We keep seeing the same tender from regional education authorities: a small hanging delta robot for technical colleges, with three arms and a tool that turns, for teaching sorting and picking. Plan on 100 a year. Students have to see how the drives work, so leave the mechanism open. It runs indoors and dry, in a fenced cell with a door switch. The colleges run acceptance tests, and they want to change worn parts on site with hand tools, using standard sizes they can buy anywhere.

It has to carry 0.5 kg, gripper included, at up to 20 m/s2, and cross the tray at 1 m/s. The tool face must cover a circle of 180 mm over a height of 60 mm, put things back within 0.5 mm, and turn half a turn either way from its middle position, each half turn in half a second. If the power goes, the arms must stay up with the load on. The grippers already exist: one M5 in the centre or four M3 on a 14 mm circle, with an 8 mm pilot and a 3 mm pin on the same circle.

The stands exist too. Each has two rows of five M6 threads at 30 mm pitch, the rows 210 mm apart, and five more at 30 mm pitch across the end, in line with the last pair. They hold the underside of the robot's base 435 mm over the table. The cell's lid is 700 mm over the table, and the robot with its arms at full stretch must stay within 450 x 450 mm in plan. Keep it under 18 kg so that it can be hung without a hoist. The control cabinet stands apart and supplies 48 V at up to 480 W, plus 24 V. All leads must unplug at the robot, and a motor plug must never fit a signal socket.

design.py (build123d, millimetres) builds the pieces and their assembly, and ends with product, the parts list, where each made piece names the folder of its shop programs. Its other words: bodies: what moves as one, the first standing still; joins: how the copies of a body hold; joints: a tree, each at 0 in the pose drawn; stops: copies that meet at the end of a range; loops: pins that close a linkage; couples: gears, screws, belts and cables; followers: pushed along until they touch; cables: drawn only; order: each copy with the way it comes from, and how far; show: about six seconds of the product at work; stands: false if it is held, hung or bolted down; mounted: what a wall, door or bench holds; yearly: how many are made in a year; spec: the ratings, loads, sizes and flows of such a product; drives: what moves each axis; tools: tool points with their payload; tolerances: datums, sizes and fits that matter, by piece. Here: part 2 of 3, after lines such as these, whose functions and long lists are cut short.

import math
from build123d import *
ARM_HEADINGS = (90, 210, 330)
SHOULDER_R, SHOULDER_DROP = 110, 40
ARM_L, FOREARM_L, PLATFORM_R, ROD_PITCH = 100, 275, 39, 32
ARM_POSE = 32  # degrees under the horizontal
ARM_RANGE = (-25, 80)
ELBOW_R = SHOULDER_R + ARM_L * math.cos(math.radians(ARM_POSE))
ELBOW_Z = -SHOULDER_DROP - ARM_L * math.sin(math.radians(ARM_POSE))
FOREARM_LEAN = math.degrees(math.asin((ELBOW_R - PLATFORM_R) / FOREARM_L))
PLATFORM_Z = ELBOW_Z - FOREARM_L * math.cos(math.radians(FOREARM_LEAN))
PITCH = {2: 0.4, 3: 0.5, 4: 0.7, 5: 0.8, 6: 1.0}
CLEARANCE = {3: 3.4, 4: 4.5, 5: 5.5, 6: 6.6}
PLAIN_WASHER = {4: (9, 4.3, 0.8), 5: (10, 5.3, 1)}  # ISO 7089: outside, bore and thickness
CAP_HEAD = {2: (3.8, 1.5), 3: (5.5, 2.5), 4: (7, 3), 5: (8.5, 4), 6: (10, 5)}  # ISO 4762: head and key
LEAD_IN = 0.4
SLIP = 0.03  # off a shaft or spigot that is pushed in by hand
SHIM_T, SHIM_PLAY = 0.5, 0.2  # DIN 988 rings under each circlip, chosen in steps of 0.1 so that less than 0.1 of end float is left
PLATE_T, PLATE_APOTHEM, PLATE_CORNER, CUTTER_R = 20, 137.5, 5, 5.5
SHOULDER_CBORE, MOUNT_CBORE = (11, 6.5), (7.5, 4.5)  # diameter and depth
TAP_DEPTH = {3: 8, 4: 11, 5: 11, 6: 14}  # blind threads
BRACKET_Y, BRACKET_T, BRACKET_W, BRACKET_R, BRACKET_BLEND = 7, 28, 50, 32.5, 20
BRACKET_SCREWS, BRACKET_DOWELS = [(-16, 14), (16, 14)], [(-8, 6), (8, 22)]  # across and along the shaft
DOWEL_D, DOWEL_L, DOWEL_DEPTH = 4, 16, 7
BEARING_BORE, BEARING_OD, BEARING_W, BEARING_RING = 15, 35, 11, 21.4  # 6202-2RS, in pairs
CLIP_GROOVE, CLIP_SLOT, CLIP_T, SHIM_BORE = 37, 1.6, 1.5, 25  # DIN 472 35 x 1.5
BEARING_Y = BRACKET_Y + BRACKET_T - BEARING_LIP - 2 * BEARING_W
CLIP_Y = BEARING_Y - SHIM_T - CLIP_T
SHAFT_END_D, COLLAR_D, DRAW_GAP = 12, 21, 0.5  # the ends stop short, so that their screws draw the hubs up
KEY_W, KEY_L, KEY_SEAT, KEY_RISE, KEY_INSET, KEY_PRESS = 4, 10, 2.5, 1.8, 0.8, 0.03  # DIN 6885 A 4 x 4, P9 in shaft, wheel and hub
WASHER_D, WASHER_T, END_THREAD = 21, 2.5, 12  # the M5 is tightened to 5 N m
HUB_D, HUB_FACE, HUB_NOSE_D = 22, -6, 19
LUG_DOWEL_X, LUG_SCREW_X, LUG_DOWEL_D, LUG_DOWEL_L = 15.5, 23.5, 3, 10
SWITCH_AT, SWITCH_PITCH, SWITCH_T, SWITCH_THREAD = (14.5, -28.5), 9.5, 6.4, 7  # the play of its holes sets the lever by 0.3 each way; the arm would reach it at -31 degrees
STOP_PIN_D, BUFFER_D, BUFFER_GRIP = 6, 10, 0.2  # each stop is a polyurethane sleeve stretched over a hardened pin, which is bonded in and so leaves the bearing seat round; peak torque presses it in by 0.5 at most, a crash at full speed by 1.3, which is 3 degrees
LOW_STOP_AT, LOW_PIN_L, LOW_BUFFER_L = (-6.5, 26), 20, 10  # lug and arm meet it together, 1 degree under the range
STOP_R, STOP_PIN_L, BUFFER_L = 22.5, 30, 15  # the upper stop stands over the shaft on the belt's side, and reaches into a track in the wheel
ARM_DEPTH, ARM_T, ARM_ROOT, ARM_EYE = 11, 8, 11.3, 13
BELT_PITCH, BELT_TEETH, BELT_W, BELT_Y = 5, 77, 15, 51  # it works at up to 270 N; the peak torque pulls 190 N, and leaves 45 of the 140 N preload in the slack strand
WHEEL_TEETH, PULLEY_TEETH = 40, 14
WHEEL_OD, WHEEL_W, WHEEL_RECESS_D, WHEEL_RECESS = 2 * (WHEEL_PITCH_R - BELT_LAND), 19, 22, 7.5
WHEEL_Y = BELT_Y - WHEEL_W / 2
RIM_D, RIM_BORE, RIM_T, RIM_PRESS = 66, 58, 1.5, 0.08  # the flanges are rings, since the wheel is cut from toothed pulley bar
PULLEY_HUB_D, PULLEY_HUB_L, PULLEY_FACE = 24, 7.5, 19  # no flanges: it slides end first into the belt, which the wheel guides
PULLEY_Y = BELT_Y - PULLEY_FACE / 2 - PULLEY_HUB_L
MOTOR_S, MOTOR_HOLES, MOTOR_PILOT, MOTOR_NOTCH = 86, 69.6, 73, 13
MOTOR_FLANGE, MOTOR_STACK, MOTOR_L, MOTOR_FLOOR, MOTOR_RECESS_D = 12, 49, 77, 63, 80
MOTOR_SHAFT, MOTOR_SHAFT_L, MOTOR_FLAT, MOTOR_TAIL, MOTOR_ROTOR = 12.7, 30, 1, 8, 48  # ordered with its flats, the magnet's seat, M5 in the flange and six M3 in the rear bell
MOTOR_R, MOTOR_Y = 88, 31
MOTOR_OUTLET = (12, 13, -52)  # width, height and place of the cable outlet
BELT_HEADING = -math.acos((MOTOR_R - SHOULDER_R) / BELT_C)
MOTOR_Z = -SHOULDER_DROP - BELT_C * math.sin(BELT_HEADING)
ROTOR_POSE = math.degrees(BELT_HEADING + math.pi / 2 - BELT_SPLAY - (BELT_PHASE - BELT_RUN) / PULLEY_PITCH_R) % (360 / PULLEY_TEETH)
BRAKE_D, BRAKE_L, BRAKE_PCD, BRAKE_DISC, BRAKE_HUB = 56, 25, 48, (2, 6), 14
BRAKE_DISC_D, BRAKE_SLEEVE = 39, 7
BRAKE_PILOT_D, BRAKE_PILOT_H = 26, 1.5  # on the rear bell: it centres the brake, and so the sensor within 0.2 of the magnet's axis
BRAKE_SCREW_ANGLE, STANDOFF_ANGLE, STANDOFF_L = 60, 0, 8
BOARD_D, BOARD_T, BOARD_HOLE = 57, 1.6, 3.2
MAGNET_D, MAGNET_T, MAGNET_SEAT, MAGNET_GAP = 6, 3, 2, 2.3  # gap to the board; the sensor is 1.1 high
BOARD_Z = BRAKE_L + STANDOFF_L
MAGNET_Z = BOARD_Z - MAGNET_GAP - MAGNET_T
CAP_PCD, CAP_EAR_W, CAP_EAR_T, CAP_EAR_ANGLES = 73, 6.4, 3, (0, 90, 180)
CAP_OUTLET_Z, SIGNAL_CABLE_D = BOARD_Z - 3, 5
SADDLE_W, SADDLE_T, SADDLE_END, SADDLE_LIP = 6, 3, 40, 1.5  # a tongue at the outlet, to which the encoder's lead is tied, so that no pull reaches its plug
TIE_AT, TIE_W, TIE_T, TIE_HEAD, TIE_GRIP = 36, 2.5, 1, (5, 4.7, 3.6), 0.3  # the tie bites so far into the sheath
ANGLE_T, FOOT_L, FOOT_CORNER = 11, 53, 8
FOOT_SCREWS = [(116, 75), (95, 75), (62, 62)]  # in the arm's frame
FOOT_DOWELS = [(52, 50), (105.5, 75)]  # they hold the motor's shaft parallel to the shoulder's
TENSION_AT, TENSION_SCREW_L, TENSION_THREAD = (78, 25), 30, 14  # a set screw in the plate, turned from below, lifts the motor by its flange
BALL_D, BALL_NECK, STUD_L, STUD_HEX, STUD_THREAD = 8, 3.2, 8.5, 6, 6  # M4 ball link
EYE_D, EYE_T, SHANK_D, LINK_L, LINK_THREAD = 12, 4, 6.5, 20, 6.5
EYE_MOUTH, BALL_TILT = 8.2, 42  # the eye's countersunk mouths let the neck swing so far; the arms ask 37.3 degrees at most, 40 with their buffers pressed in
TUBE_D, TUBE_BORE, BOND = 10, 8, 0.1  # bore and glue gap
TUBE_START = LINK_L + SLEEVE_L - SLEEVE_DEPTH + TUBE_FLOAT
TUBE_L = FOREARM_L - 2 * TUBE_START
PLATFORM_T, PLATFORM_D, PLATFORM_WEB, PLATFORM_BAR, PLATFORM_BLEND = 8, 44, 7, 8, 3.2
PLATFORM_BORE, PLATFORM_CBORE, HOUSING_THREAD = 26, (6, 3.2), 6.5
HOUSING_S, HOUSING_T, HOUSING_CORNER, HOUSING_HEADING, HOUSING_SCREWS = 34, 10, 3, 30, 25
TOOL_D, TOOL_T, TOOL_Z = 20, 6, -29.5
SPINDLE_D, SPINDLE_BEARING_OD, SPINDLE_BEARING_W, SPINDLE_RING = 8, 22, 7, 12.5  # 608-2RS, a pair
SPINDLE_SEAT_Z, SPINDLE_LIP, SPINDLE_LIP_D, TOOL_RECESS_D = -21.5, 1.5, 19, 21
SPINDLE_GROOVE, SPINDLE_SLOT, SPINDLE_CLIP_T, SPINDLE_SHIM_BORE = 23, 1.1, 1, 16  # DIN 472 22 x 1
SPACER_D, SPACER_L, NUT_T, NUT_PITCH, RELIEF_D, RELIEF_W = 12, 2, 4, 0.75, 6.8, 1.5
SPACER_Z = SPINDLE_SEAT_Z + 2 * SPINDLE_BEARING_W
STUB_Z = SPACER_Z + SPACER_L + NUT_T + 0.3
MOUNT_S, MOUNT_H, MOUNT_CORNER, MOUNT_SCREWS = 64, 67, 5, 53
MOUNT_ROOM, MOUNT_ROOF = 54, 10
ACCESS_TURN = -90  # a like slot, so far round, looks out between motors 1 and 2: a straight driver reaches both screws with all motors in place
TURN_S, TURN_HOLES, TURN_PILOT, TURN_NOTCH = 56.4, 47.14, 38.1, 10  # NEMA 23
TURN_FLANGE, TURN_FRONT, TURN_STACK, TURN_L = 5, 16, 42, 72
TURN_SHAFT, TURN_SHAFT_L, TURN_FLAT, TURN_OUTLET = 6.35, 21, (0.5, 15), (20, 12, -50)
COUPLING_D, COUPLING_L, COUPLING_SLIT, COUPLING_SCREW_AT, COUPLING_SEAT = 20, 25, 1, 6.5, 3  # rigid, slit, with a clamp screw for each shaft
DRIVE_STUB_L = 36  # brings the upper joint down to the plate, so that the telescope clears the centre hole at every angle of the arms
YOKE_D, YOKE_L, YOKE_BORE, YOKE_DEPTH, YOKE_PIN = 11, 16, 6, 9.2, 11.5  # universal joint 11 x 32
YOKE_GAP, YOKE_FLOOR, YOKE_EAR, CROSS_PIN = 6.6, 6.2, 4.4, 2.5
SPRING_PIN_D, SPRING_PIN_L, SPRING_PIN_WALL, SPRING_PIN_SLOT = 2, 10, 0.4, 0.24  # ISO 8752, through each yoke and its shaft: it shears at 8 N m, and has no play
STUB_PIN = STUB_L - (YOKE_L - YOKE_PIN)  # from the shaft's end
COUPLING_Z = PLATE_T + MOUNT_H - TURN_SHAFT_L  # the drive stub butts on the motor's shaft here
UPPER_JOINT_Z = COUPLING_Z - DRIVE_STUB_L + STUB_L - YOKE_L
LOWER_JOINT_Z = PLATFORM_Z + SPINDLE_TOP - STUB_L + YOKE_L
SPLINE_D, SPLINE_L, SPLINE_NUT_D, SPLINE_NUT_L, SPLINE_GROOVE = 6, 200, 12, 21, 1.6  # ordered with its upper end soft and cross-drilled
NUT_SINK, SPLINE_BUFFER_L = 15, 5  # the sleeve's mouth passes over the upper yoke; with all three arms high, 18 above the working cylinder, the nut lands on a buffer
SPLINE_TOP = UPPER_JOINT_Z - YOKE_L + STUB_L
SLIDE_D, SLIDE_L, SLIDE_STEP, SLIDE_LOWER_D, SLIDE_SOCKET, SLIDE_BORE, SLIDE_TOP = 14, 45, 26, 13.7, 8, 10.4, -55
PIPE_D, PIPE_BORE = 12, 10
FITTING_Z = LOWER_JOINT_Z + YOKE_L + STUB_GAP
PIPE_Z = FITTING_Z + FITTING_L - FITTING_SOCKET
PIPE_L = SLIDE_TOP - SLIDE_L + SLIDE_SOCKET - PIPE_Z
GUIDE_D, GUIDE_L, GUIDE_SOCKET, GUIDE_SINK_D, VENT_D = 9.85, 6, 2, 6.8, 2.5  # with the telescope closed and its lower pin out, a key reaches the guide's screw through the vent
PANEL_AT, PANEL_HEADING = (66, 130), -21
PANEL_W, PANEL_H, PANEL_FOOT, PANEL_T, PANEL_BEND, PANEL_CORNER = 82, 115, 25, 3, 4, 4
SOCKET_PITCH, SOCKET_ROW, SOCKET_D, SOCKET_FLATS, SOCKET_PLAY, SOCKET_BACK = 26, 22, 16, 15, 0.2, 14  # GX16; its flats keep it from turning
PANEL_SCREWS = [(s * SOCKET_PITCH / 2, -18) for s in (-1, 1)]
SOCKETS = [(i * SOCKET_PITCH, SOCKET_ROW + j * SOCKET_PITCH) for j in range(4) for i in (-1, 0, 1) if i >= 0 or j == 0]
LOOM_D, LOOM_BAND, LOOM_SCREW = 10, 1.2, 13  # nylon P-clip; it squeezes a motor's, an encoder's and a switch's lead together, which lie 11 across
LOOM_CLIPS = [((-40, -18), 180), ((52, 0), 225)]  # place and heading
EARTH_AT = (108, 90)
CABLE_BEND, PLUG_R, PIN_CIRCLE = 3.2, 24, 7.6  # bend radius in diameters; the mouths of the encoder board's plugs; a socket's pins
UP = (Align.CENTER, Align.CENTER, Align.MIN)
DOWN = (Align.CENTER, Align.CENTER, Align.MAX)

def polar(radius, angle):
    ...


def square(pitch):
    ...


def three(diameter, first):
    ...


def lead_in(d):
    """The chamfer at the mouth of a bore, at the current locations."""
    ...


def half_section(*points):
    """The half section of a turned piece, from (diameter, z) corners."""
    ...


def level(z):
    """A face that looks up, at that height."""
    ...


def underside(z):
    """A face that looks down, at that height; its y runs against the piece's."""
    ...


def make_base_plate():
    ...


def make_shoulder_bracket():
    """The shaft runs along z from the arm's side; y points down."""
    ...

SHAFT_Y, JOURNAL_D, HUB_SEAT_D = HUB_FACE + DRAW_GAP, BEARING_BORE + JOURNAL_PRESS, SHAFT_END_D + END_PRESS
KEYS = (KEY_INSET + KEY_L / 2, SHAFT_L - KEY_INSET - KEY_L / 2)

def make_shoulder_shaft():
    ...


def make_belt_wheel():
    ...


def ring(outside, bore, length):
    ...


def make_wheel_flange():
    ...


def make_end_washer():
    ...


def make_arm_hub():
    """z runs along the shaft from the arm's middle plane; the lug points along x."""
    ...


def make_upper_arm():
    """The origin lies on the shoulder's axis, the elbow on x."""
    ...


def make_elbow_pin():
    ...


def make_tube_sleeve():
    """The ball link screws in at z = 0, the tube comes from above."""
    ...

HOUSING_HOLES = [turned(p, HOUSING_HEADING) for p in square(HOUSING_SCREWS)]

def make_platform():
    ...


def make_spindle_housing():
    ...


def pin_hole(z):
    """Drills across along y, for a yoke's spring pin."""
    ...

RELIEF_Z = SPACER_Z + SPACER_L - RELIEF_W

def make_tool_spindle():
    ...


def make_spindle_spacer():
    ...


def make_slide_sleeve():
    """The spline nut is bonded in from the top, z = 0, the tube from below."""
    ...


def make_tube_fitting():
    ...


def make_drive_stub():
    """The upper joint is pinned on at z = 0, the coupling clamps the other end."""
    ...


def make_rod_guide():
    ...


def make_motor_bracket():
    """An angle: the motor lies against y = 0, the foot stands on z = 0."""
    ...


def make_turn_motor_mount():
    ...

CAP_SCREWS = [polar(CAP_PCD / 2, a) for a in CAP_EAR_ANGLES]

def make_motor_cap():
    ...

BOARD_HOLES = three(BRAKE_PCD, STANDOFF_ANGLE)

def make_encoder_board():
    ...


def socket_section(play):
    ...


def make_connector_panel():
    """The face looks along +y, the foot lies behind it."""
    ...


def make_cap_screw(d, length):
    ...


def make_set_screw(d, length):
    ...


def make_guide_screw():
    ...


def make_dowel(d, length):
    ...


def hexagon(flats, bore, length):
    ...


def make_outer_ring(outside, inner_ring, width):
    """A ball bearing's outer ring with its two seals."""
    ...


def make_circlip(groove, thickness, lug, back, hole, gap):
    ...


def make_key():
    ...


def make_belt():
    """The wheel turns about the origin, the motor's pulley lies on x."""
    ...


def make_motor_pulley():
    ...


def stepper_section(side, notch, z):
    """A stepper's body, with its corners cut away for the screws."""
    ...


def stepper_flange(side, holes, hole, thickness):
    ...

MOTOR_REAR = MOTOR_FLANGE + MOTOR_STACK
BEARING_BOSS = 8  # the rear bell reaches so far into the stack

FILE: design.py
def make_motor_end_bells():
    """The flange's face lies on z = 0 and the shaft points to +z; +y is down on the robot."""
    with BuildPart() as bells:
        extrude(stepper_flange(MOTOR_S, MOTOR_HOLES, 5, MOTOR_FLANGE), amount=MOTOR_FLANGE)
        Cylinder(MOTOR_PILOT / 2, 2, align=UP)
        extrude(stepper_section(MOTOR_S, MOTOR_NOTCH, -MOTOR_L), amount=MOTOR_L - MOTOR_REAR)
        with Locations((0, 0, -MOTOR_REAR)):
            Cylinder(MOTOR_RECESS_D / 2, BEARING_BOSS, align=UP)
        with Locations(underside(-MOTOR_L)):
            Hole(MOTOR_RECESS_D / 2, MOTOR_L - MOTOR_FLOOR)
        with Locations((0, 0, -MOTOR_FLOOR)):
            Cylinder((BRAKE_PILOT_D - SLIP) / 2, BRAKE_PILOT_H, align=DOWN)
        Hole(MOTOR_SHAFT / 2 + 0.05)
        with Locations(underside(-MOTOR_FLOOR)):
            with Locations(*three(BRAKE_PCD, BRAKE_SCREW_ANGLE), *CAP_SCREWS):
                Hole(3 / 2, TAP_DEPTH[3])
    return bells.part


def make_motor_stator():
    with BuildPart() as stator:
        extrude(stepper_section(MOTOR_S, MOTOR_NOTCH, -MOTOR_REAR), amount=MOTOR_STACK)
        with Locations(underside(-MOTOR_REAR)):
            CounterBoreHole(MOTOR_ROTOR / 2 + 0.2, MOTOR_RECESS_D / 2, BEARING_BOSS)
        with Locations((0, MOTOR_S / 2, MOTOR_OUTLET[2])):
            Box(MOTOR_OUTLET[0], MOTOR_OUTLET[1], MOTOR_OUTLET[0], align=(Align.CENTER, Align.MIN, Align.CENTER))
    return stator.part


TAIL_END = MOTOR_FLOOR + MAGNET_Z + MAGNET_SEAT


def make_motor_rotor():
    front, rear, tail = -MOTOR_FLANGE - 0.1, BEARING_BOSS - MOTOR_REAR + 0.1, -MOTOR_FLOOR
    with BuildPart() as rotor:
        revolve(half_section((0, MOTOR_SHAFT_L), (MOTOR_SHAFT - 1, MOTOR_SHAFT_L), (MOTOR_SHAFT, MOTOR_SHAFT_L - 0.5), (MOTOR_SHAFT, front), (MOTOR_ROTOR, front), (MOTOR_ROTOR, rear), (MOTOR_SHAFT, rear),
                             (MOTOR_SHAFT, tail), (MOTOR_TAIL, tail), (MOTOR_TAIL, -TAIL_END), (0, -TAIL_END)), Axis.Z)
        with Locations(underside(-TAIL_END)):
            Hole(MAGNET_D / 2 + 0.03, MAGNET_SEAT)
        with Locations(*[Rot(0, 0, a) * Pos(MOTOR_SHAFT / 2 - MOTOR_FLAT, 0, 3) for a in (0, 90)]):  # flats for the pulley's screws
            Box(MOTOR_SHAFT, MOTOR_SHAFT, MOTOR_SHAFT_L, align=(Align.MIN, Align.CENTER, Align.MIN), mode=Mode.SUBTRACT)
        with Locations((MOTOR_TAIL / 2 - 0.5, 0, tail)):  # the flat that drives the brake disc
            Box(MOTOR_TAIL, MOTOR_TAIL, TAIL_END, align=(Align.MIN, Align.CENTER, Align.MAX), mode=Mode.SUBTRACT)
    return rotor.part


def make_brake_body():
    """Steel flange, sleeves, armature and coil; the flange lies on z = 0."""
    with BuildPart() as body:
        Cylinder(BRAKE_D / 2, BRAKE_L, align=UP)
        chamfer(body.edges().sort_by(Axis.Z)[-1], 0.5)
        with BuildSketch(level(BRAKE_DISC[0])):
            Circle(BRAKE_D / 2)
            with Locations(*three(BRAKE_PCD, BRAKE_SCREW_ANGLE)):
                Circle(BRAKE_SLEEVE / 2, mode=Mode.SUBTRACT)
        extrude(amount=BRAKE_DISC[1] - BRAKE_DISC[0], mode=Mode.SUBTRACT)
        Hole(BRAKE_HUB / 2 + 0.5)
        Cylinder(BRAKE_PILOT_D / 2, BRAKE_DISC[0], align=UP, mode=Mode.SUBTRACT)
        with Locations(level(BRAKE_L)):
            with Locations(*three(BRAKE_PCD, BRAKE_SCREW_ANGLE)):
                Hole(CLEARANCE[3] / 2)
            with Locations(*BOARD_HOLES):
                Hole(3 / 2, TAP_DEPTH[3])
    return body.part


def make_brake_disc():
    with BuildPart() as disc:
        with Locations((0, 0, BRAKE_DISC[0] + 0.2)):
            Cylinder(BRAKE_DISC_D / 2, BRAKE_DISC[1] - BRAKE_DISC[0] - 0.4, align=UP)
            Cylinder(BRAKE_HUB / 2, 10, align=UP)
        with BuildSketch():
            Circle(MOTOR_TAIL / 2 + 0.01)
            with Locations((MOTOR_TAIL / 2 - 0.49, 0)):
                Rectangle(MOTOR_TAIL, MOTOR_TAIL, align=(Align.MIN, Align.CENTER), mode=Mode.SUBTRACT)
        extrude(amount=BRAKE_L, mode=Mode.SUBTRACT)
    return disc.part


def make_standoff():
    with BuildPart() as post:
        with BuildSketch():
            RegularPolygon(5.5 / 2, 6, major_radius=False)
        extrude(amount=STANDOFF_L)
        Cylinder(3 / 2, 6, align=DOWN)
        with Locations(level(STANDOFF_L)):
            Hole(3 / 2, 6)
    return post.part


def make_turn_motor_end_bells():
    with BuildPart() as bells:
        extrude(stepper_flange(TURN_S, TURN_HOLES, CLEARANCE[4], TURN_FLANGE), amount=TURN_FLANGE)
        Cylinder(TURN_PILOT / 2, 1.6, align=UP)
        extrude(stepper_section(TURN_S, TURN_NOTCH, -TURN_FRONT), amount=TURN_FRONT - TURN_FLANGE)
        extrude(stepper_section(TURN_S, TURN_NOTCH, -TURN_L), amount=TURN_L - TURN_FRONT - TURN_STACK)  # the encoder lies in this bell
        with Locations(level(1.6)):
            Hole(TURN_SHAFT / 2 + 0.05, TURN_FRONT + 1.6)
    return bells.part


def make_turn_motor_stator():
    with BuildPart() as stator:
        extrude(stepper_section(TURN_S, TURN_NOTCH, -TURN_FRONT - TURN_STACK), amount=TURN_STACK)
        Hole(30.4 / 2)
        with Locations((0, -TURN_S / 2, TURN_OUTLET[2])):
            Box(TURN_OUTLET[0], TURN_OUTLET[1], TURN_OUTLET[1], align=(Align.CENTER, Align.MAX, Align.CENTER))
    return stator.part


def make_turn_motor_rotor():
    with BuildPart() as rotor:
        with Locations((0, 0, -TURN_FRONT - 0.1)):
            Cylinder(30 / 2, TURN_STACK - 0.2, align=DOWN)
            Cylinder(TURN_SHAFT / 2, TURN_FRONT + 0.1 + TURN_SHAFT_L, align=UP)
        with Locations((0, TURN_SHAFT / 2 - TURN_FLAT[0], TURN_SHAFT_L)):
            Box(TURN_SHAFT, TURN_SHAFT, TURN_FLAT[1], align=(Align.CENTER, Align.MIN, Align.MAX), mode=Mode.SUBTRACT)
    return rotor.part


COUPLING_SCREWS = [Pos(COUPLING_SCREW_AT, -COUPLING_SEAT, s * COUPLING_L / 4) * Rot(90, 0, 0) for s in (1, -1)]  # the motor's, the stub's


def make_coupling():
    """The motor's shaft comes from above to z = 0; the slit lies at +x, the screws come from -y."""
    with BuildPart() as coupling:
        Cylinder(COUPLING_D / 2, COUPLING_L)
        chamfer(coupling.edges().filter_by(GeomType.CIRCLE), LEAD_IN)
        for face, bore in ((level(COUPLING_L / 2), TURN_SHAFT), (underside(-COUPLING_L / 2), YOKE_BORE)):
            with Locations(face):
                Hole(bore / 2, COUPLING_L / 2)
                lead_in(bore)
        Box(COUPLING_D, COUPLING_SLIT, COUPLING_L, align=(Align.MIN, Align.CENTER, Align.CENTER), mode=Mode.SUBTRACT)
        Box(COUPLING_D, COUPLING_D, COUPLING_SLIT, align=(Align.MIN, Align.CENTER, Align.CENTER), mode=Mode.SUBTRACT)  # each half closes by itself
        with Locations(*COUPLING_SCREWS):
            Cylinder((CAP_HEAD[3][0] + 0.3) / 2, COUPLING_D, align=UP, mode=Mode.SUBTRACT)
            CounterBoreHole(3 / 2, CLEARANCE[3] / 2, COUPLING_SEAT)
    return coupling.part


def make_spring_pin():
    """As fitted, its slot toward +y."""
    with BuildPart() as pin:
        Cylinder(SPRING_PIN_D / 2, SPRING_PIN_L)
        chamfer(pin.edges().filter_by(GeomType.CIRCLE), SPRING_PIN_WALL / 2)
        Hole(SPRING_PIN_D / 2 - SPRING_PIN_WALL)
        Box(SPRING_PIN_SLOT, SPRING_PIN_D, SPRING_PIN_L, align=(Align.CENTER, Align.MIN, Align.CENTER), mode=Mode.SUBTRACT)
    return pin.part


def make_yoke(pin_along):
    """Half a universal joint: its centre is the origin, the hub lies at +z, the spring pin along y."""
    with BuildPart() as yoke:
        with BuildSketch(Plane(origin=(0, 0, 0), x_dir=(0, 0, 1), z_dir=pin_along)):
            SlotCenterPoint((YOKE_FLOOR, 0), (0, 0), YOKE_EAR)
            Circle(CROSS_PIN / 2 + 0.02, mode=Mode.SUBTRACT)
        extrude(amount=YOKE_D / 2, both=True)
        Box(YOKE_GAP, YOKE_GAP, 2 * YOKE_L, mode=Mode.SUBTRACT)
        Cylinder(YOKE_D / 2, 2 * YOKE_L, mode=Mode.INTERSECT)
        revolve(half_section((0, YOKE_FLOOR), (YOKE_D, YOKE_FLOOR), (YOKE_D, YOKE_L - 0.6), (YOKE_D - 1.2, YOKE_L), (0, YOKE_L)), Axis.Z)
        with Locations(level(YOKE_L)):
            Hole(YOKE_BORE / 2 + 0.005, YOKE_DEPTH)
            Hole(2 / 2)
        pin_hole(YOKE_PIN)
    return yoke.part


def make_joint_cross():
    with BuildPart() as cross:
        Box(YOKE_GAP - 0.1, YOKE_GAP - 0.1, YOKE_EAR)
        chamfer(cross.edges().filter_by(Axis.Z), 1)
        Cylinder(CROSS_PIN / 2, YOKE_D - 0.4, rotation=(90, 0, 0))
        Cylinder(CROSS_PIN / 2, YOKE_D - 0.4, rotation=(0, 90, 0))
    return cross.part


def spline_section(play):
    """The spline shaft's section with its two ball tracks."""
    with BuildSketch() as section:
        Circle(SPLINE_D / 2 + play)
        with GridLocations(SPLINE_D + 0.4, 0, 2, 1):
            Circle(SPLINE_GROOVE / 2 - play, mode=Mode.SUBTRACT)
    return section.sketch


def make_spline_shaft():
    with BuildPart() as shaft:
        extrude(spline_section(0), amount=-SPLINE_L)
        pin_hole(-STUB_PIN)
        with Locations(underside(-SPLINE_L)):
            Hole(3 / 2, TAP_DEPTH[3] + 1)
    return shaft.part


def make_spline_nut():
    with BuildPart() as nut:
        Cylinder(SPLINE_NUT_D / 2, SPLINE_NUT_L, align=DOWN)
        chamfer(nut.edges().filter_by(GeomType.CIRCLE), 0.3)
        extrude(spline_section(0.02), amount=-SPLINE_NUT_L, mode=Mode.SUBTRACT)
    return nut.part


def make_ball_link_socket():
    """The ball's centre is the origin; the eye opens along y, the shank points to -z."""
    with BuildPart() as socket:
        with BuildSketch(Plane.XZ) as eye:
            Circle(EYE_D / 2)
            Rectangle(SHANK_D - 1, LINK_L - 4, align=(Align.CENTER, Align.MAX))
            fillet([v for v in eye.vertices() if -EYE_D / 2 < v.Y < -1], 8)
        extrude(amount=EYE_T / 2, both=True)
        chamfer(socket.edges().filter_by(Axis.Y, reverse=True), 0.7)
        revolve(half_section((0, -8), (EYE_T - 1, -8), (SHANK_D, -14), (SHANK_D, -LINK_L), (4, -LINK_L), (4, -LINK_L - LINK_THREAD), (0, -LINK_L - LINK_THREAD)), Axis.Z)
        Sphere(BALL_D / 2 + 0.02, rotation=(90, 0, 0), mode=Mode.SUBTRACT)
        with Locations(*[Rot(a, 0, 0) * Pos(0, 0, EYE_T / 2) for a in (90, -90)]):
            Cone(EYE_MOUTH / 2 - 1, EYE_MOUTH / 2, 1, align=DOWN, mode=Mode.SUBTRACT)
    return socket.part


def make_ball_link_stud():
    """The ball's centre is the origin, the thread points to -z."""
    with BuildPart() as stud:
        Sphere(BALL_D / 2)
        Cylinder(BALL_NECK / 2, STUD_L, align=DOWN)
        with BuildSketch(level(-STUD_L)):
            RegularPolygon(STUD_HEX / 2, 6, major_radius=False)
        extrude(amount=2.5)
        with Locations((0, 0, -STUD_L)):
            Cylinder(4 / 2, STUD_THREAD, align=DOWN)
    return stud.part


LEVER_HINGE, LEVER_L, LEVER_LIFT, LEVER_W, PLUNGER_X = (-8.6, 7.6), 16, 12.5, 3.6, -2.5  # subminiature microswitch 20 x 10
SWITCH_CASE, SWITCH_BELOW, TERMINALS_X, TERMINAL_L, TAB = (19.8, 10.2), 2.9, (-8, 0.8, 8), 7.5, (0.5, 2.8)
RECEPTACLE, RECEPTACLE_DEPTH, RECEPTACLE_GRIP = (2.6, 4.6, 14), 6, 0.04  # its rolled edges spring over the tab


def make_switch_case():
    top = SWITCH_CASE[1] - SWITCH_BELOW
    with BuildPart() as case:
        with Locations((0, -SWITCH_BELOW)):
            Box(*SWITCH_CASE, SWITCH_T, align=(Align.CENTER, Align.MIN, Align.MIN))
        chamfer(case.edges().filter_by(Axis.Z), 0.4)
        with GridLocations(SWITCH_PITCH, 0, 2, 1):
            Hole(2.35 / 2)
        with Locations((PLUNGER_X, top - 1.4, SWITCH_T / 2)):
            Box(2.9, 2.8, 2.1, mode=Mode.SUBTRACT)
        with Locations((*LEVER_HINGE, SWITCH_T / 2)):
            Cylinder(0.65, LEVER_W + 0.2, mode=Mode.SUBTRACT)
        with Locations(*[(x, -SWITCH_BELOW - TERMINAL_L / 2, SWITCH_T / 2) for x in TERMINALS_X]):
            Box(TAB[0], TERMINAL_L, TAB[1])
    return case.part


def make_switch_lever():
    under = (PLUNGER_X - LEVER_HINGE[0]) * math.tan(math.radians(LEVER_LIFT)) + LEVER_HINGE[1] - 0.1
    foot = SWITCH_CASE[1] - SWITCH_BELOW - 1
    with BuildPart() as lever:
        with Locations(Pos(*LEVER_HINGE, SWITCH_T / 2) * Rot(0, 0, LEVER_LIFT)):
            Cylinder(0.6, LEVER_W)
            Box(LEVER_L, 0.3, LEVER_W, align=(Align.MIN, Align.CENTER, Align.CENTER))
        with Locations((PLUNGER_X, (under + foot) / 2, SWITCH_T / 2)):
            Cylinder(1, under - foot, rotation=(90, 0, 0))
    return lever.part


def make_receptacle():
    """The tab's end lies on z = 0, the lead leaves toward +z."""
    with BuildPart() as receptacle:
        with BuildSketch(level(-RECEPTACLE_DEPTH)):
            RectangleRounded(*RECEPTACLE[:2], 1)
        extrude(amount=RECEPTACLE[2])
        Box(TAB[0] - RECEPTACLE_GRIP, TAB[1], RECEPTACLE_DEPTH, align=DOWN, mode=Mode.SUBTRACT)
    return receptacle.part


def make_socket(ring_pins, middle, pin):
    """GX16 panel socket, its solder cups potted in a back shell: the panel's back lies on z = 0, the plug comes from +z."""
    with BuildPart() as socket:
        revolve(half_section((0, -SOCKET_BACK), (12, -SOCKET_BACK), (SOCKET_D, -9), (SOCKET_D, -2.5), (19, -2.5), (19, 0), (0, 0)), Axis.Z)
        extrude(socket_section(0), amount=11.5)
        with Locations(level(11.5)):
            Hole(13.2 / 2, 10.5)
        with Locations((0, 6.6, 1)):
            Box(2.2, 1.2, 11, align=UP, mode=Mode.SUBTRACT)  # the plug's key runs in here
        with BuildSketch(level(1)):
            with PolarLocations(PIN_CIRCLE / 2, ring_pins, start_angle=90 + 180 / ring_pins):
                Circle(pin / 2)
            if middle:
                Circle(pin / 2)
        extrude(amount=8.5)
    return socket.part


def make_loom_clip():
    """The loom runs along y above the origin; the screw is at +x."""
    r = LOOM_D / 2 + LOOM_BAND
    with BuildPart() as clip:
        with BuildSketch(Plane.XZ):
            with Locations((0, r)):
                Circle(r)
            Rectangle(LOOM_SCREW + 5, 2 * LOOM_BAND, align=Align.MIN)
            with Locations((0, r)):
                Circle(LOOM_D / 2, mode=Mode.SUBTRACT)
        extrude(amount=5, both=True)
        with Locations((LOOM_SCREW, 0)):
            Hole(4.4 / 2)
    return clip.part


def make_cable_tie():
    """Drawn tight round the lead, which runs along z through the origin, and the cap's tongue at +y."""
    r = SIGNAL_CABLE_D / 2
    with BuildPart() as tie:
        with BuildSketch() as bundle:
            Circle(r - TIE_GRIP)
            with Locations((0, r)):
                Rectangle(SADDLE_W, SADDLE_T, align=(Align.CENTER, Align.MIN))
            foot = polar(r - TIE_GRIP, math.degrees(math.atan2(r, SADDLE_W / 2) - math.acos((r - TIE_GRIP) / math.hypot(r, SADDLE_W / 2))))
            Polygon(foot, (SADDLE_W / 2, r), (-SADDLE_W / 2, r), (-foot[0], foot[1]), align=None)
        extrude(offset(bundle.sketch, TIE_T, mode=Mode.PRIVATE), amount=TIE_W / 2, both=True)
        extrude(bundle.sketch, amount=TIE_W, both=True, mode=Mode.SUBTRACT)
        with Locations((0, r + SADDLE_T, 0)):
            Box(TIE_HEAD[0], TIE_HEAD[2], TIE_HEAD[1], align=(Align.CENTER, Align.MIN, Align.CENTER))
    return tie.part


LUG_PALM, LUG_TUBE, LUG_L = 0.75, 4.3, 17  # ring terminal for M4


def make_earth_lug():
    with BuildPart() as lug:
        with BuildSketch():
            SlotCenterPoint((3, 0), (0, 0), 8)
            Circle(4.3 / 2, mode=Mode.SUBTRACT)
        extrude(amount=LUG_PALM)
        with BuildSketch(Plane.YZ.offset(7)):
            with Locations((0, LUG_TUBE / 2)):
                Circle(LUG_TUBE / 2)
        extrude(amount=LUG_L - 7)
    return lug.part


# ======== Places

PLATE_LEVEL = -PLATFORM_Z - TOOL_Z
ARMS = [Pos(0, 0, PLATE_LEVEL) * Rot(0, 0, a) for a in ARM_HEADINGS]
PLATE = ARMS[2]
DECK = PLATE * Pos(0, 0, PLATE_T)
FLIP = Rot(180, 0, 0)
SHOULDERS = [a * Pos(SHOULDER_R, 0, -SHOULDER_DROP) * Rot(-90, 0, 0) for a in ARMS]  # x outward, y down, z toward the belt
CRANKS = [s * Rot(0, 0, ARM_POSE) for s in SHOULDERS]
LOW_STOPS = [s * Pos(*LOW_STOP_AT, BRACKET_Y) * FLIP for s in SHOULDERS]
TOP_STOPS = [s * Pos(0, -STOP_R, BRACKET_Y + BRACKET_T) for s in SHOULDERS]
SWITCHES = [s * Pos(*SWITCH_AT, BRACKET_Y) * Rot(0, 180, 0) for s in SHOULDERS]
DOWNWARD = Rot(90, 0, 0)  # turns z to -y
SWITCH_TABS = [[s * Pos(x, -SWITCH_BELOW - TERMINAL_L, SWITCH_T / 2) * DOWNWARD for x in TERMINALS_X[::2]] for s in SWITCHES]  # common, normally closed
MOTORS = [a * Pos(MOTOR_R, MOTOR_Y, MOTOR_Z) * Rot(-90, 0, 0) for a in ARMS]
ROTORS = [m * Rot(0, 0, ROTOR_POSE) for m in MOTORS]
PULLEYS = [r * Pos(0, 0, PULLEY_Y - MOTOR_Y) for r in ROTORS]
TAILS = [m * Pos(0, 0, -MOTOR_FLOOR) * FLIP for m in MOTORS]  # on the rear bell's floor: y up, z away from the motor
BOARDS = [t * Pos(0, 0, BOARD_Z + BOARD_T) * FLIP for t in TAILS]  # the parts face the brake
RODS = [a * Pos(ELBOW_R, s * ROD_PITCH / 2, ELBOW_Z) * Rot(0, FOREARM_LEAN, 0) for a in ARMS for s in (1, -1)]
ROD_ENDS = [end for r in RODS for end in (r, r * Pos(0, 0, -FOREARM_L) * Rot(0, 180, 0))]  # elbow, platform, elbow, ...
STUDS = [end * Rot(-90 if i % 4 < 2 else 90, 0, 0) for i, end in enumerate(ROD_ENDS)]
PLATFORM = Pos(0, 0, PLATE_LEVEL + PLATFORM_Z)
SPINDLE = PLATE * Pos(0, 0, PLATFORM_Z)
TURN_MOTOR = DECK * Pos(0, 0, MOUNT_H) * FLIP
UPPER_JOINT, LOWER_JOINT = PLATE * Pos(0, 0, UPPER_JOINT_Z), PLATE * Pos(0, 0, LOWER_JOINT_Z)
OVER = Rot(0, 180, 0)
COUPLING = PLATE * Pos(0, 0, COUPLING_Z) * Rot(0, 0, ACCESS_TURN - math.degrees(math.asin(4 * COUPLING_SCREW_AT / (MOUNT_S + MOUNT_ROOM))))
YOKES = [UPPER_JOINT, UPPER_JOINT * OVER, LOWER_JOINT, LOWER_JOINT * OVER]  # the middle two are in phase
GUIDE = PLATE * Pos(0, 0, SPLINE_TOP - SPLINE_L - GUIDE_L + GUIDE_SOCKET)
PANEL = DECK * Pos(PANEL_AT) * Rot(0, 0, PANEL_HEADING)
SOCKET_PLACES = [PANEL * Pos(x, -PANEL_T, z) * Rot(-90, 0, 0) for x, z in SOCKETS]
MOTOR_SOCKETS, SIGNAL_SOCKETS = ([SOCKET_PLACES[i] for i in row] for row in ((1, 3, 4, 8), (5, 0, 6)))
TURN_SOCKET, SWITCH_SOCKET = SOCKET_PLACES[7], SOCKET_PLACES[2]  # each kind has its own number of pins, so that no plug fits another's socket
CLIPS = [DECK * Pos(p) * Rot(0, 0, heading) for p, heading in LOOM_CLIPS]
EARTH = DECK * Pos(EARTH_AT) * Rot(0, 0, 180)

if __name__ == "__main__":
    plate, bracket, shaft, wheel, flange, washer = make_base_plate(), make_shoulder_bracket(), make_shoulder_shaft(), make_belt_wheel(), make_wheel_flange(), make_end_washer()
    hub, arm, elbow_pin, sleeve, motor_bracket = make_arm_hub(), make_upper_arm(), make_elbow_pin(), make_tube_sleeve(), make_motor_bracket()
    cap, board, bells, stator, rotor, pulley, belt = make_motor_cap(), make_encoder_board(), make_motor_end_bells(), make_motor_stator(), make_motor_rotor(), make_motor_pulley(), make_belt()
    brake, disc, standoff, magnet, key = make_brake_body(), make_brake_disc(), make_standoff(), make_dowel(MAGNET_D, MAGNET_T), make_key()

    buffer, low_buffer, shim = *(ring(BUFFER_D, STOP_PIN_D - BUFFER_GRIP, length) for length in (BUFFER_L, LOW_BUFFER_L)), ring(BEARING_OD - SHIM_PLAY, SHIM_BORE, SHIM_T)
    inner, outer, circlip = ring(BEARING_RING, BEARING_BORE, BEARING_W), make_outer_ring(BEARING_OD, BEARING_RING, BEARING_W), make_circlip(CLIP_GROOVE, CLIP_T, 5.4, 3.4, 2.5, 6.8)
    small_inner, small_outer = ring(SPINDLE_RING, SPINDLE_D, SPINDLE_BEARING_W), make_outer_ring(SPINDLE_BEARING_OD, SPINDLE_RING, SPINDLE_BEARING_W)
    switch, lever, link, stud, tube = make_switch_case(), make_switch_lever(), make_ball_link_socket(), make_ball_link_stud(), ring(TUBE_D, TUBE_BORE, TUBE_L)
    motor_socket, signal_socket, socket_nut, clip, cross = make_socket(4, False, 1.5), make_socket(9, True, 1), hexagon(18, SOCKET_D, 2), make_loom_clip(), make_joint_cross()
    dowel, lug_dowel, stop_pin, low_pin = make_dowel(DOWEL_D, DOWEL_L), make_dowel(LUG_DOWEL_D, LUG_DOWEL_L), make_dowel(STOP_PIN_D, STOP_PIN_L), make_dowel(STOP_PIN_D, LOW_PIN_L)
    tension_screw, m5_washer, clip_washer, receptacle = make_set_screw(5, TENSION_SCREW_L), ring(*PLAIN_WASHER[5]), ring(*PLAIN_WASHER[4]), make_receptacle()
    m6x25, m5x20, m5x12, m4x25, m4x12, m4x10 = (make_cap_screw(*size) for size in ((6, 25), (5, 20), (5, 12), (4, 25), (4, 12), (4, 10)))
    m3x30, m3x10, m3x8, m3x6, m2x12 = (make_cap_screw(*size) for size in ((3, 30), (3, 10), (3, 8), (3, 6), (2, 12)))
    pulley_screw, spring_pin, tie = make_set_screw(4, 6), make_spring_pin(), make_cable_tie()
    assembly = Compound(children=[
        PLATE * plate,  # Base plate-1
        *[s * Pos(0, 0, BRACKET_Y) * bracket for s in SHOULDERS],  # Shoulder bracket
        *[a * Pos(SHOULDER_R + x, BRACKET_Y + y, PLATE_T - SHOULDER_CBORE[1]) * m6x25 for a in ARMS for x, y in BRACKET_SCREWS],  # Shoulder screw
        *[a * Pos(SHOULDER_R + x, BRACKET_Y + y, -DOWEL_DEPTH) * dowel for a in ARMS for x, y in BRACKET_DOWELS],  # Shoulder dowel
        *[s * Pos(0, 0, BEARING_Y + i * BEARING_W) * outer for s in SHOULDERS for i in (1, 0)],  # Shoulder bearing outer ring
        *[s * Pos(0, 0, BEARING_Y + i * BEARING_W) * inner for s in SHOULDERS for i in (1, 0)],  # Shoulder bearing inner ring
        *[s * Pos(0, 0, BEARING_Y - SHIM_T) * shim for s in SHOULDERS],  # Shoulder shim
        *[s * Pos(0, 0, CLIP_Y) * circlip for s in SHOULDERS],  # Shoulder circlip
        *[c * Pos(0, 0, SHAFT_Y) * shaft for c in CRANKS],  # Shoulder shaft
        *[c * Pos(SHAFT_END_D / 2 - KEY_SEAT, 0, SHAFT_Y + z) * Rot(0, 90, 0) * key for c in CRANKS for z in KEYS],  # Key
        *[c * Pos(0, 0, WHEEL_Y) * wheel for c in CRANKS],  # Belt wheel
        *[c * Pos(0, 0, WHEEL_Y + z) * flange for c in CRANKS for z in (0, WHEEL_W - RIM_T)],  # Wheel flange
        *[c * hub for c in CRANKS],  # Arm hub
        *[c * end * washer for c in CRANKS for end in (Pos(0, 0, HUB_FACE) * FLIP, Pos(0, 0, WHEEL_Y + WHEEL_W - WHEEL_RECESS))],  # End washer
        *[c * end * Pos(0, 0, WASHER_T) * m5x12 for c in CRANKS for end in (Pos(0, 0, HUB_FACE) * FLIP, Pos(0, 0, WHEEL_Y + WHEEL_W - WHEEL_RECESS))],  # End screw, thread lock
        *[c * arm for c in CRANKS],  # Upper arm
        *[c * Pos(LUG_DOWEL_X, 0, -ARM_T / 2) * lug_dowel for c in CRANKS],  # Arm dowel
        *[c * Pos(LUG_SCREW_X, 0, -ARM_T / 2) * FLIP * m4x10 for c in CRANKS],  # Arm screw, thread lock
        *[c * Pos(ARM_L, 0, 0) * elbow_pin for c in CRANKS],  # Elbow pin
        *[s * switch for s in SWITCHES],  # Home switch
        *[s * lever for s in SWITCHES],  # Home switch lever
        *[s * Pos(x * SWITCH_PITCH / 2, 0, SWITCH_T) * m2x12 for s in SWITCHES for x in (-1, 1)],  # Switch screw, thread lock
        *[tab * receptacle for tabs in SWITCH_TABS for tab in tabs],  # Switch receptacle
        *[s * Pos(0, 0, BUFFER_L - STOP_PIN_L) * stop_pin for s in TOP_STOPS],  # Stop pin
        *[s * buffer for s in TOP_STOPS],  # Stop buffer
        *[s * Pos(0, 0, LOW_BUFFER_L - LOW_PIN_L) * low_pin for s in LOW_STOPS],  # Lower stop pin
        *[s * low_buffer for s in LOW_STOPS],  # Lower stop buffer
        *[a * Pos(MOTOR_R, MOTOR_Y, PLATE_T) * motor_bracket for a in ARMS],  # Motor bracket
        *[a * Pos(*p, PLATE_T - DOWEL_DEPTH) * dowel for a in ARMS for p in FOOT_DOWELS],  # Foot dowel
        *[a * Pos(*p, PLATE_T + ANGLE_T) * m5_washer for a in ARMS for p in FOOT_SCREWS],  # Foot washer
        *[a * Pos(*p, PLATE_T + ANGLE_T + PLAIN_WASHER[5][2]) * m5x20 for a in ARMS for p in FOOT_SCREWS],  # Foot screw
        *[a * Pos(*TENSION_AT, MOTOR_Z - MOTOR_S / 2 - TENSION_SCREW_L) * FLIP * tension_screw for a in ARMS],  # Tension screw, thread lock
        *[m * bells for m in MOTORS],  # Motor end bells
        *[m * stator for m in MOTORS],  # Motor stator
        *[r * rotor for r in ROTORS],  # Motor rotor
        *[m * Pos(*p, ANGLE_T) * m5_washer for m in MOTORS for p in square(MOTOR_HOLES)],  # Motor washer
        *[m * Pos(*p, ANGLE_T + PLAIN_WASHER[5][2]) * m5x20 for m in MOTORS for p in square(MOTOR_HOLES)],  # Motor screw
        *[p * pulley for p in PULLEYS],  # Motor pulley
        *[p * Rot(0, 0, a) * Pos(MOTOR_SHAFT / 2 - MOTOR_FLAT + 6, 0, PULLEY_HUB_L / 2) * Rot(0, 90, 0) * pulley_screw for p in PULLEYS for a in (0, 90)],  # Pulley set screw, thread lock
        *[s * Pos(0, 0, BELT_Y) * Rot(0, 0, math.degrees(BELT_HEADING)) * belt for s in SHOULDERS],  # Timing belt
        *[t * brake for t in TAILS],  # Brake body
        *[t * Rot(0, 0, -ROTOR_POSE) * disc for t in TAILS],  # Brake disc
        *[t * Pos(*p, BRAKE_L) * m3x30 for t in TAILS for p in three(BRAKE_PCD, BRAKE_SCREW_ANGLE)],  # Brake screw, thread lock
        *[t * Pos(0, 0, MAGNET_Z) * magnet for t in TAILS],  # Encoder magnet
        *[t * Pos(*p, BRAKE_L) * standoff for t in TAILS for p in BOARD_HOLES],  # Standoff
        *[b * board for b in BOARDS],  # Encoder board
        *[t * Pos(*p, BOARD_Z + BOARD_T) * m3x6 for t in TAILS for p in BOARD_HOLES],  # Board screw, thread lock
        *[t * cap for t in TAILS],  # Motor cap
        *[t * Pos(*p, CAP_EAR_T) * m3x10 for t in TAILS for p in CAP_SCREWS],  # Cap screw, thread lock
        *[t * Pos(0, -TIE_AT, CAP_OUTLET_Z) * DOWNWARD * tie for t in TAILS],  # Cable tie
        *[r * Pos(0, 0, -TUBE_START - TUBE_L) * tube for r in RODS],  # Forearm tube
        *[e * Pos(0, 0, -LINK_L) * FLIP * sleeve for e in ROD_ENDS],  # Tube sleeve
        *[e * link for e in ROD_ENDS],  # Ball link socket, thread lock
        *[s * stud for s in STUDS],  # Ball link stud, thread lock
        PLATFORM * make_platform(),  # Platform-1
        PLATFORM * Rot(0, 0, HOUSING_HEADING) * make_spindle_housing(),  # Spindle housing-1
        *[PLATFORM * Pos(*p, PLATFORM_T / 2 - PLATFORM_CBORE[1]) * m3x10 for p in HOUSING_HOLES],  # Housing screw, thread lock
        *[SPINDLE * Pos(0, 0, SPINDLE_SEAT_Z + i * SPINDLE_BEARING_W) * small_outer for i in (0, 1)],  # Spindle bearing outer ring
        *[SPINDLE * Pos(0, 0, SPINDLE_SEAT_Z + i * SPINDLE_BEARING_W) * small_inner for i in (0, 1)],  # Spindle bearing inner ring
        SPINDLE * Pos(0, 0, SPACER_Z) * ring(SPINDLE_BEARING_OD - SHIM_PLAY, SPINDLE_SHIM_BORE, SHIM_T),  # Spindle shim-1
        SPINDLE * Pos(0, 0, SPACER_Z + SHIM_T) * make_circlip(SPINDLE_GROOVE, SPINDLE_CLIP_T, 4.2, 2.5, 2, 5.1),  # Spindle circlip-1
        SPINDLE * make_tool_spindle(),  # Tool spindle-1
        SPINDLE * Pos(0, 0, SPACER_Z) * make_spindle_spacer(),  # Spindle spacer-1
        SPINDLE * Pos(0, 0, SPACER_Z + SPACER_L) * hexagon(13, SPINDLE_D, NUT_T),  # Spindle nut, thread lock-1
        DECK * make_turn_motor_mount(),  # Turn motor mount-1
        *[PLATE * Pos(*p, MOUNT_CBORE[1]) * FLIP * m4x25 for p in square(MOUNT_SCREWS)],  # Mount screw
        TURN_MOTOR * make_turn_motor_end_bells(),  # Turn motor end bells-1
        TURN_MOTOR * make_turn_motor_stator(),  # Turn motor stator-1
        TURN_MOTOR * Rot(0, 0, -ACCESS_TURN) * make_turn_motor_rotor(),  # Turn motor rotor-1
        *[TURN_MOTOR * Pos(*p, -TURN_FLANGE) * FLIP * m4x12 for p in square(TURN_HOLES)],  # Turn motor screw, thread lock
        COUPLING * make_coupling(),  # Coupling-1
        *[COUPLING * place * m3x8 for place in COUPLING_SCREWS],  # Coupling screw, thread lock
        PLATE * Pos(0, 0, COUPLING_Z - DRIVE_STUB_L) * make_drive_stub(),  # Drive stub-1
        YOKES[0] * make_yoke((1, 0, 0)),  # Upper joint motor yoke-1
        UPPER_JOINT * cross,  # Upper joint cross-1
        YOKES[1] * make_yoke((0, 1, 0)),  # Upper joint shaft yoke-1
        YOKES[2] * make_yoke((0, 1, 0)),  # Lower joint tube yoke-1
        LOWER_JOINT * cross,  # Lower joint cross-1
        YOKES[3] * make_yoke((1, 0, 0)),  # Lower joint spindle yoke-1
        *[y * Pos(0, 0, YOKE_PIN) * DOWNWARD * spring_pin for y in YOKES],  # Yoke spring pin
        PLATE * Pos(0, 0, SPLINE_TOP) * make_spline_shaft(),  # Spline shaft-1
        YOKES[1] * Pos(0, 0, YOKE_L) * ring(BUFFER_D, SPLINE_D - BUFFER_GRIP, SPLINE_BUFFER_L),  # Telescope buffer-1
        PLATE * Pos(0, 0, SLIDE_TOP - NUT_SINK) * make_spline_nut(),  # Spline nut-1
        PLATE * Pos(0, 0, SLIDE_TOP) * make_slide_sleeve(),  # Slide sleeve-1
        GUIDE * make_rod_guide(),  # Rod guide-1
        GUIDE * Pos(0, 0, 0.04) * FLIP * make_guide_screw(),  # Guide screw, thread lock-1
        PLATE * Pos(0, 0, PIPE_Z) * ring(PIPE_D, PIPE_BORE, PIPE_L),  # Telescope tube-1
        PLATE * Pos(0, 0, FITTING_Z) * make_tube_fitting(),  # Tube fitting-1
        PANEL * make_connector_panel(),  # Connector panel-1
        *[PANEL * Pos(*p, PANEL_T) * m4x10 for p in PANEL_SCREWS],  # Panel screw, thread lock
        *[s * motor_socket for s in MOTOR_SOCKETS],  # Motor socket
        *[s * signal_socket for s in SIGNAL_SOCKETS],  # Encoder socket
        TURN_SOCKET * make_socket(6, True, 1),  # Turn encoder socket-1
        SWITCH_SOCKET * make_socket(5, False, 1.5),  # Switch socket-1
        *[s * Pos(0, 0, PANEL_T) * socket_nut for s in SOCKET_PLACES],  # Socket nut
        *[c * clip for c in CLIPS],  # Loom clip
        *[c * Pos(LOOM_SCREW, 0, 2 * LOOM_BAND) * clip_washer for c in CLIPS],  # Clip washer
        *[c * Pos(LOOM_SCREW, 0, 2 * LOOM_BAND + PLAIN_WASHER[4][2]) * m4x10 for c in CLIPS],  # Clip screw, thread lock
        EARTH * make_earth_lug(),  # Earth lug-1
        EARTH * Pos(0, 0, LUG_PALM) * m4x10,  # Earth screw, thread lock-1
    ])


# ======== The product

def point(place, x=0, y=0, z=0):
    return [round(c, 4) for c in (place * Pos(x, y, z)).position]


def way(place, x, y, z):
    return [round(c, 6) for c in (place * Pos(x, y, z)).position - place.position]


def nth(name, k, each=1):
    """The copies of a piece that belong to the k-th arm or rod, counted from 0."""
    return [f"{name}-{k * each + i + 1}" for i in range(each)]


def one(name, k=0):
    return f"{name}-{k + 1}"


def put(copies, place, x, y, z, travel):
    """A step of the assembly: the copies come in from that way of the place."""
    return {"put": copies, "from": way(place, x, y, z), "travel": travel}


def thread(male, d, start, end, pitch=None):
    return {"male": male, "d": d, "pitch": pitch or PITCH[d], "from": list(start), "to": list(end)}


def made(folder, material, finish, **more):
    return {"folder": folder, "material": material, "finish": finish, **more}


def unit(name, material, finish, grams, **more):
    return {"bought": name, "material": material, "finish": finish, "grams": grams, **more}


AL, STAINLESS, BRIGHT, GREY, BLACK = "aluminium 6061-T6", "stainless steel 303", "aluminium", "#55575a anodised aluminium", "#1c1c1e anodised aluminium"
MAIN_MOTOR = "NEMA 34 hybrid stepper motor 86 x 77, non-magnetic double shaft 12.7 and 8, 3.4 N m, 4 A, 48 V, radial load 340 N"
TURN_STEPPER = "NEMA 23 closed-loop stepper motor with encoder and index, 56.4 x 72, shaft 6.35, 1.0 N m, 3 A, 48 V"
BRAKE = "spring-applied holding brake 56 x 25, bore 8, 1 N m, 24 V, 6 W"
BALL_LINK = f"wide-angle ball link M4, captive 8 mm ball on a stud, {BALL_TILT} degrees"
SPLINE = f"ball spline 6 x {SPLINE_L} with nut 12 x 21"
MICROSWITCH = "limit microswitch with hinge lever 16 long, case 19.8 x 10.2 x 6.4, changeover, 5 A, tabs 2.8"
CARDAN = "universal joint 11 x 32, bores 6 with 2 mm pin holes, 45 degrees"
SOCKET_THREAD = [thread(True, SOCKET_D, (0, 0, 0), (0, 0, 11.5), 1)]
SCREWS = {"Shoulder screw": "M6x25", "End screw, thread lock": "M5x12", "Arm screw, thread lock": "M4x10", "Switch screw, thread lock": "M2x12", "Foot screw": "M5x20",
          "Motor screw": "M5x20", "Brake screw, thread lock": "M3x30", "Board screw, thread lock": "M3x6", "Cap screw, thread lock": "M3x10", "Housing screw, thread lock": "M3x10", "Mount screw": "M4x25", "Turn motor screw, thread lock": "M4x12",
          "Panel screw, thread lock": "M4x10", "Clip screw, thread lock": "M4x10", "Earth screw, thread lock": "M4x10", "Coupling screw, thread lock": "M3x8"}

PIECES = {
    "Base plate": made("base_plate", AL, BRIGHT),
    "Shoulder bracket": made("shoulder_bracket", AL, GREY),
    "Shoulder shaft": made("shoulder_shaft", "steel C45", "blackened steel"),
    "Belt wheel": made("belt_wheel", AL, GREY),
    "Wheel flange": made("wheel_flange", AL, GREY),
    "End washer": made("end_washer", "alloy steel 42CrMo4", "nickel"),
    "Arm hub": made("arm_hub", "steel C45", "nickel"),
    "Upper arm": made("upper_arm", AL, BRIGHT),
    "Elbow pin": made("elbow_pin", STAINLESS, "stainless steel"),
    "Tube sleeve": made("tube_sleeve", AL, "#808285 anodised aluminium"),
    "Platform": made("platform", AL, BRIGHT),
    "Spindle housing": made("spindle_housing", AL, BRIGHT),
    "Tool spindle": made("tool_spindle", STAINLESS, "stainless steel", threads=[thread(True, SPINDLE_D, (0, 0, RELIEF_Z + RELIEF_W), (0, 0, STUB_Z), NUT_PITCH)]),
    "Spindle spacer": made("spindle_spacer", STAINLESS, "stainless steel"),
    "Slide sleeve": made("slide_sleeve", AL, "#808285 anodised aluminium"),
    "Tube fitting": made("tube_fitting", AL, "#808285 anodised aluminium"),
    "Drive stub": made("drive_stub", STAINLESS, "stainless steel"),
    "Rod guide": made("rod_guide", "acetal (POM)", "white plastic"),
    "Motor bracket": made("motor_bracket", AL, BLACK),
    "Turn motor mount": made("turn_motor_mount", AL, BRIGHT),
    "Motor cap": made("motor_cap", "PA12", "black plastic"),
    "Encoder board": made("encoder_board", "FR4", "green plastic"),
    "Connector panel": made("connector_panel", "aluminium 5052-H32", BLACK),
    **{name: {"bought": "ISO4762 " + size, "finish": "blackened steel"} for name, size in SCREWS.items()},
    "Guide screw, thread lock": {"bought": "ISO10642 M3x10", "finish": "blackened steel"},
    "Tension screw, thread lock": {"bought": f"ISO4026 M5x{TENSION_SCREW_L}", "finish": "blackened steel"},
    "Pulley set screw, thread lock": {"bought": "ISO4026 M4x6", "finish": "blackened steel"},
    "Yoke spring pin": unit("slotted spring pin ISO 8752 2 x 10, heavy duty, 2.82 kN", "spring steel", "blackened steel", 0.15, flexible=True),
    "Foot washer": {"bought": "ISO7089 M5"},
    "Motor washer": {"bought": "ISO7089 M5", "finish": "blackened steel"},
    "Clip washer": {"bought": "ISO7089 M4"},
    "Spindle nut, thread lock": {"bought": "ISO4035 M8x0.75"},  # a thin nut of that standard's sizes, with a fine thread
    "Shoulder dowel": {"bought": "ISO2338 4x16"},
    "Foot dowel": {"bought": "ISO2338 4x16"},
    "Arm dowel": {"bought": "ISO2338 3x10"},
    **{name: unit(f"hardened dowel pin {STOP_PIN_D} m6 x {length}, steel, ISO 8734", "hardened steel, 60 HRC", "ground steel", grams) for name, length, grams in (("Stop pin", STOP_PIN_L, 6.6), ("Lower stop pin", LOW_PIN_L, 4.4))},
    "Shoulder shim": unit("shim ring 25 x 35 x 0.5, steel, DIN 988", "steel DC01", "steel", 1.8),
    "Spindle shim": unit("shim ring 16 x 22 x 0.5, steel, DIN 988", "steel DC01", "steel", 0.7),
    "Encoder magnet": unit("disc magnet 6 x 3, neodymium N35H, magnetised across its diameter", "neodymium", "nickel", 0.65),
    **{f"{name} bearing {race} ring": {"bought": "BEARING " + size} for name, size in (("Shoulder", "6202"), ("Spindle", "608")) for race in ("outer", "inner")},
    "Shoulder circlip": unit("bore circlip DIN 472 35 x 1.5, groove 37 x 1.6", "spring steel", "blackened steel", 3.3, flexible=True),
    "Spindle circlip": unit("bore circlip DIN 472 22 x 1, groove 23 x 1.1", "spring steel", "blackened steel", 1, flexible=True),
    "Key": unit("parallel key DIN6885 A 4 x 4 x 10, steel C45", "steel C45", "steel", 1.15),
    "Home switch": unit(MICROSWITCH, "PBT-GF30", "black plastic", 1.6),
    "Home switch lever": unit(MICROSWITCH, "stainless spring steel 301", "stainless steel", 0.15),
    "Switch receptacle": unit("insulated crimp receptacle for a 2.8 x 0.5 tab, tinned brass", "brass C260", "white plastic", 0.4),
    **{name: unit(f"polyurethane buffer sleeve {BUFFER_D} x {STOP_PIN_D - BUFFER_GRIP} x {length}, 90 Shore A", "TPU", "grey rubber", grams) for name, length, grams in (("Stop buffer", BUFFER_L, 0.9), ("Lower stop buffer", LOW_BUFFER_L, 0.6), ("Telescope buffer", SPLINE_BUFFER_L, 0.3))},
    "Motor end bells": unit(MAIN_MOTOR, "aluminium A380", BRIGHT, 400, threads=[thread(False, 3, (x, -y, -MOTOR_FLOOR), (x, -y, TAP_DEPTH[3] - MOTOR_FLOOR)) for x, y in three(BRAKE_PCD, BRAKE_SCREW_ANGLE) + CAP_SCREWS]
                            + [thread(False, 5, (*p, 0), (*p, -MOTOR_FLANGE)) for p in square(MOTOR_HOLES)]),
    "Motor stator": unit(MAIN_MOTOR, "electrical steel M400-50A", "black paint", 950),
    "Motor rotor": unit(MAIN_MOTOR, STAINLESS, "steel", 500),
    "Motor pulley": unit(f"timing pulley HTD 5M, {PULLEY_TEETH} teeth, steel, for a 15 mm belt, no flanges, bore 12.7, two M4", "steel C45", "zinc steel", 42,
                         threads=[thread(False, 4, (*polar(PULLEY_HUB_D / 2, a), PULLEY_HUB_L / 2), (*polar(MOTOR_SHAFT / 2, a), PULLEY_HUB_L / 2)) for a in (0, 90)]),
    "Timing belt": unit(f"timing belt HTD {BELT_TEETH * BELT_PITCH}-5M-{BELT_W}, 5 mm pitch, glass cord, working pull 270 N", "rubber CR", "black rubber", 22, flexible=True),
    "Brake body": unit(BRAKE, "mild steel S235", "zinc steel", 280, threads=[thread(False, 3, (*p, BRAKE_L), (*p, BRAKE_L - TAP_DEPTH[3])) for p in BOARD_HOLES]),
    "Brake disc": unit(BRAKE, "mild steel S235", "steel", 25),
    "Standoff": unit("brass board standoff M3, 8 long with a 6 long stud, 5.5 across flats", "brass C360", "brass", 1.8, threads=[thread(True, 3, (0, 0, 0), (0, 0, -6)), thread(False, 3, (0, 0, STANDOFF_L), (0, 0, STANDOFF_L - 6))]),
    "Forearm tube": unit(f"carbon fibre tube {TUBE_D} x {TUBE_BORE} x {TUBE_L:.0f}, roll-wrapped", "carbon fibre", "#141414 plastic", 9.7),
    "Telescope tube": unit(f"carbon fibre tube {PIPE_D} x {PIPE_BORE} x {PIPE_L:.0f}, roll-wrapped", "carbon fibre", "#141414 plastic", 10.6),
    "Ball link socket, thread lock": unit(BALL_LINK, "steel C45", "nickel", 5.5, threads=[thread(True, 4, (0, 0, -LINK_L), (0, 0, -LINK_L - LINK_THREAD))]),
    "Ball link stud, thread lock": unit(BALL_LINK, "bearing steel 100Cr6", "chrome", 3.6, threads=[thread(True, 4, (0, 0, -STUD_L), (0, 0, -STUD_L - STUD_THREAD))]),
    "Turn motor end bells": unit(TURN_STEPPER, "aluminium A380", BRIGHT, 190),
    "Turn motor stator": unit(TURN_STEPPER, "electrical steel M400-50A", "dark grey paint", 500),
    "Turn motor rotor": unit(TURN_STEPPER, "steel C45", "steel", 210),
    "Coupling": unit(f"rigid clamp coupling {COUPLING_D} x {COUPLING_L}, bores 6.35 and 6, two M3, 3 N m", AL, BRIGHT, 16,
                     threads=[thread(False, 3, point(place, z=-COUPLING_SEAT - COUPLING_SLIT / 2), point(place, z=-COUPLING_SEAT - COUPLING_SCREW_AT)) for place in COUPLING_SCREWS]),
    **{f"{name} yoke": unit(CARDAN, "steel C45", "nickel", 5.5) for name in ("Upper joint motor", "Upper joint shaft", "Lower joint tube", "Lower joint spindle")},
    **{f"{name} joint cross": unit(CARDAN, "bearing steel 100Cr6", "steel", 1.7) for name in ("Upper", "Lower")},
    "Spline shaft": unit(SPLINE, "bearing steel 100Cr6", "chrome", 41, threads=[thread(False, 3, (0, 0, -SPLINE_L), (0, 0, TAP_DEPTH[3] + 1 - SPLINE_L))]),
    "Spline nut": unit(SPLINE, "bearing steel 100Cr6", "steel", 12),
    **{name: unit(f"GX aviation connector, 16 mm panel socket, {pins} pins, 125 V, {amps} A, with flats and a potted back shell", "zinc", "nickel", 13, threads=SOCKET_THREAD)
       for name, pins, amps in (("Motor socket", 4, 5), ("Encoder socket", 10, 3), ("Turn encoder socket", 7, 5), ("Switch socket", 5, 5))},
    "Socket nut": unit("panel nut M16 x 1, 18 across flats", "brass C360", "nickel", 1.4, threads=[thread(False, SOCKET_D, (0, 0, 0), (0, 0, 2), 1)]),
    "Loom clip": unit(f"nylon P-clip {LOOM_D} mm, 10 wide, M4, black", "PA6", "black plastic", 0.85, flexible=True),
    "Cable tie": unit("cable tie 2.5 x 100, nylon, 80 N", "PA6", "black plastic", 0.3, flexible=True),
    "Earth lug": unit("crimp ring terminal for M4, tinned copper, 0.5 to 1.5 mm2", "copper", "tin", 0.7),
}

SHOULDER_RANGE = [a - ARM_POSE for a in ARM_RANGE]
BALL_RANGE = {"tilt": [-BALL_TILT, BALL_TILT], "lean": [-BALL_TILT, BALL_TILT], "turn": [-65, 65]}  # a ball turns on its stud without end; the linkage asks for 64 degrees
LEVER_TRAVEL = 10.5
CARDAN_RANGE = [-42, 42]
SLIDE_RANGE = [SLIDE_TOP - NUT_SINK - (UPPER_JOINT_Z - YOKE_L - SPLINE_BUFFER_L), (SLIDE_TOP - NUT_SINK - SPLINE_NUT_L) - (SPLINE_TOP - SPLINE_L + GUIDE_SOCKET)]  # closed on its buffer; drawn out, more than the arms ask

BODIES = {"base": ["Base plate-1"]}  # with the motors: they slide only while a belt is set, and their screws lock them
JOINS, JOINTS, LOOPS, COUPLES, FOLLOWERS, DRIVES = [], [], [], [], [], []
